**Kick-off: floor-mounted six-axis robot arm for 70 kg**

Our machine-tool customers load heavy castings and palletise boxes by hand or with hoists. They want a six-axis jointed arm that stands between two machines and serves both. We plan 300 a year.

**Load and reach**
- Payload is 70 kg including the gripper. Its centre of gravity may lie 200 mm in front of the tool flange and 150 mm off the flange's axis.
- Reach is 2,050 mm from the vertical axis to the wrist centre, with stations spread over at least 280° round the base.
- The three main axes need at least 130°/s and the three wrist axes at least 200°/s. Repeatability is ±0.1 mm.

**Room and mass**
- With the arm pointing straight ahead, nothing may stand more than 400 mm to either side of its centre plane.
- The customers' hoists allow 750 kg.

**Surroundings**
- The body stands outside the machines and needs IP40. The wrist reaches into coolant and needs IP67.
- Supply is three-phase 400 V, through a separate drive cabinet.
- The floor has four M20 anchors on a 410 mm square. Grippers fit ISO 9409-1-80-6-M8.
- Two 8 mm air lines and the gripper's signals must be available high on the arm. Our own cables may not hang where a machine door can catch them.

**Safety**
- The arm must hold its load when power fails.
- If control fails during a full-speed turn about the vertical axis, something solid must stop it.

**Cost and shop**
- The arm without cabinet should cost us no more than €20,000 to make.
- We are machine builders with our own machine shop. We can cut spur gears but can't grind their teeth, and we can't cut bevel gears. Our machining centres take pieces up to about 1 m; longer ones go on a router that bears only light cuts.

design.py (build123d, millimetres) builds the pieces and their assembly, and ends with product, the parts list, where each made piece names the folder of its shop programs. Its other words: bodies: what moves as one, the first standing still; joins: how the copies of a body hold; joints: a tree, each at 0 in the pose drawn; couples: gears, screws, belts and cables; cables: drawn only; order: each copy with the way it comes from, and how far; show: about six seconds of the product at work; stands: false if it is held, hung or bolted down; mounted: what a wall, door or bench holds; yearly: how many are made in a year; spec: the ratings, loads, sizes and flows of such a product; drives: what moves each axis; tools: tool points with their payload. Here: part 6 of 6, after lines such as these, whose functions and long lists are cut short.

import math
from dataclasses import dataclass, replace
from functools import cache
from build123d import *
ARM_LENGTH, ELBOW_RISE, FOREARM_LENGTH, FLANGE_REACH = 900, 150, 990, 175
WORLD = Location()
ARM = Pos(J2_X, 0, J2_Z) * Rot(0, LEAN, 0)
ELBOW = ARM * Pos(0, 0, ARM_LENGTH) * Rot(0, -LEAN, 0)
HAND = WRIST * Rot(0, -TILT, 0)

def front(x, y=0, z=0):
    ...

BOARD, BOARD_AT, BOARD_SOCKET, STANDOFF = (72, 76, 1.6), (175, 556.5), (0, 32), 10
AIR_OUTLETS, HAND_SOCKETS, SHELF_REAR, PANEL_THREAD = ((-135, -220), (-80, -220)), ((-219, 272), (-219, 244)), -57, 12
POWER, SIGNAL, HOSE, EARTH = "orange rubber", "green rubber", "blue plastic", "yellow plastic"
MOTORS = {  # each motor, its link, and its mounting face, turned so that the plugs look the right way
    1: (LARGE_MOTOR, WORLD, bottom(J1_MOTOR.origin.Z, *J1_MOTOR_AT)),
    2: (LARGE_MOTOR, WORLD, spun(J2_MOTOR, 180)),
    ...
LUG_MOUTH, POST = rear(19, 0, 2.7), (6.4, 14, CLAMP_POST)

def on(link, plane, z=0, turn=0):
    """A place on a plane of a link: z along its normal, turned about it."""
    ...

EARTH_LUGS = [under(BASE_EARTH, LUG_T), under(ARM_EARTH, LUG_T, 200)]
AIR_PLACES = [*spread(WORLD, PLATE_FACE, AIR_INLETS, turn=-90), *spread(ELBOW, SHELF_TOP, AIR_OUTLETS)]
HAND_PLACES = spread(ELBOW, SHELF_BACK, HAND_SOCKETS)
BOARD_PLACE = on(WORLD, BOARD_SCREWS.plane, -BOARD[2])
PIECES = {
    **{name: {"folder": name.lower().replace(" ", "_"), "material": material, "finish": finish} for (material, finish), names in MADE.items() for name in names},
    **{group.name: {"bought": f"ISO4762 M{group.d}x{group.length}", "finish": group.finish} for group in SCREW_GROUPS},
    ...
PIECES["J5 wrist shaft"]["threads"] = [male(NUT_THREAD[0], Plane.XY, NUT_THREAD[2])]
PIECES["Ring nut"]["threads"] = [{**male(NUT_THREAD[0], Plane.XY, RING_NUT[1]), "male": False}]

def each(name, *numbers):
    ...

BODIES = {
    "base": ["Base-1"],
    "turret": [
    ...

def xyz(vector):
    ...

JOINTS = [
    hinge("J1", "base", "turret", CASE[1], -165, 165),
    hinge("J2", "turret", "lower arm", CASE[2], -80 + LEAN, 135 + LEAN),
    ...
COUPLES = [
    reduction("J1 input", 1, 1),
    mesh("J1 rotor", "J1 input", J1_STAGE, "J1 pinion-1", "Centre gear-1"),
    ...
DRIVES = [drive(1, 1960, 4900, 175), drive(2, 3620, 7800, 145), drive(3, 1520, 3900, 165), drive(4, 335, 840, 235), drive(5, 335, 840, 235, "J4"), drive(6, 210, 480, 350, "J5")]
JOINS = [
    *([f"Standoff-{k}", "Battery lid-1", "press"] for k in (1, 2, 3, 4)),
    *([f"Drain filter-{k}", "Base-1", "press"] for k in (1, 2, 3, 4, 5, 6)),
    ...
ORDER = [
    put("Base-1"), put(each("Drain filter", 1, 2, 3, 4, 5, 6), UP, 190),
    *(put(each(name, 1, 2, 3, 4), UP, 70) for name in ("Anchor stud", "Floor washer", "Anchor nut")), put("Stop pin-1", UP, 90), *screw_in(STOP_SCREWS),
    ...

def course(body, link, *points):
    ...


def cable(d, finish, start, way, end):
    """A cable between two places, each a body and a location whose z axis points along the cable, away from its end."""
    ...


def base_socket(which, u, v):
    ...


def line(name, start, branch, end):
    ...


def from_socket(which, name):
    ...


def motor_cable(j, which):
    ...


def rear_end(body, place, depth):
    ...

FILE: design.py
# Rails, all from the controller's cabinet through the two base sockets. Its two-channel stop circuit cuts the drives and the brake supply.
#   400 V drive outputs, U V W and earth: J1 and J2 12 A rated, 26 A at the drives' peak, 2.5 mm2 (cables of 12); J3 7 A and 18 A, and J4 to J6 3 A and 8 A, 1 mm2 (cables of 9).
#   Each drive output has its own overcurrent trip, and each motor plug carries one motor only.
#   Earth: turret and elbow through their motors' frames on bare seats; base and lower arm each by a wire of 4 mm2 to a screw of its own.
#   24 V brakes, one output each, on the pair in each power cable: 1.2 A at J1 and J2, 0.9 A at J3, 0.5 A at J4 to J6. Without current they hold.
#   5 V encoders, 0.2 A each, with their serial line and the battery pair: one cable of 6 from each drive's encoder input.
#   3.6 V from the battery board, 0.3 mA, and 36 mA at most through its resistor: a lead of 4 to the signal socket, where it is bridged to the six battery pairs.
#   24 V, 1 A, for the hand, with 8 inputs and 8 outputs: two cables of 6 to the sockets on the elbow. Air, 7 bar: two hoses of 8.
CABLES = [
    *(motor_cable(j, which) for j in MOTORS for which in (0, 1)),
    *(line(f"air {k + 1}", rear_end("base", AIR_PLACES[k], 16), [], rear_end("elbow", AIR_PLACES[k + 2], 16)) for k in (0, 1)),
    *(line(f"hand {k}", from_socket(1, f"hand {k}"), course("elbow", ELBOW, (-108, -240, z - 18)), rear_end("elbow", place, 12)) for k, (place, (_, z)) in enumerate(zip(HAND_PLACES, HAND_SOCKETS), 1)),
    line("battery", from_socket(1, "battery"), course("turret", WORLD, (130, -90, 460), (170, -104, 510)), ("turret", BOARD_PLACE * Pos(*BOARD_SOCKET, BOARD[2]))),
    line("arm earth", from_socket(0, "arm earth"), course("lower arm", ARM, (-14, -170, -40)), ("lower arm", on(EARTH_LUGS[1], LUG_MOUTH))),
    cable(4, EARTH, base_socket(0, 0, -28), course("base", WORLD, (200, 10, 32)), ("base", on(EARTH_LUGS[0], LUG_MOUTH))),
]

product = {
    "name": "Six-axis industrial robot, 70 kg payload, 2050 reach",
    "yearly": 300,
    "pieces": PIECES,
    "bodies": BODIES,
    "joins": JOINS,
    "joints": JOINTS,
    "couples": COUPLES,
    "drives": DRIVES,
    "tools": [{"on": "Tool flange-1", "at": xyz(on(HAND, front(-FLANGE_REACH)).position), "payload_kg": 70}],
    "cables": CABLES,
    "order": ORDER,
    "show": [
        {"move": {"J1": -45, "J2": 55, "J3": -25, "J5": 20}, "seconds": 1.5},
        {"move": {"J2": 70, "J3": -30, "J5": 10, "J6": 180}, "seconds": 0.8},
        {"move": {"J1": 0, "J2": 20, "J3": -40, "J4": 90, "J5": -70}, "seconds": 1.2},
        {"move": {"J1": 125, "J2": 60, "J3": -25, "J4": 0, "J5": 15, "J6": -270}, "seconds": 1.6},
        {"move": {"J1": 0, "J2": 0, "J3": 0, "J5": 0, "J6": 0}, "seconds": 1.4},
    ],
    "stands": False,
    "mounted": ["Base-1", *each("Anchor stud", 1, 2, 3, 4)],
    "spec": {"grams": 640000, "volts": 400, "ip": 40, "mates": [["Tool flange-1", "PCD 80"], ["Base-1", "holes 410"]]},  # IP40 up to J4, as its lids have no gaskets; the wrist is IP67
}
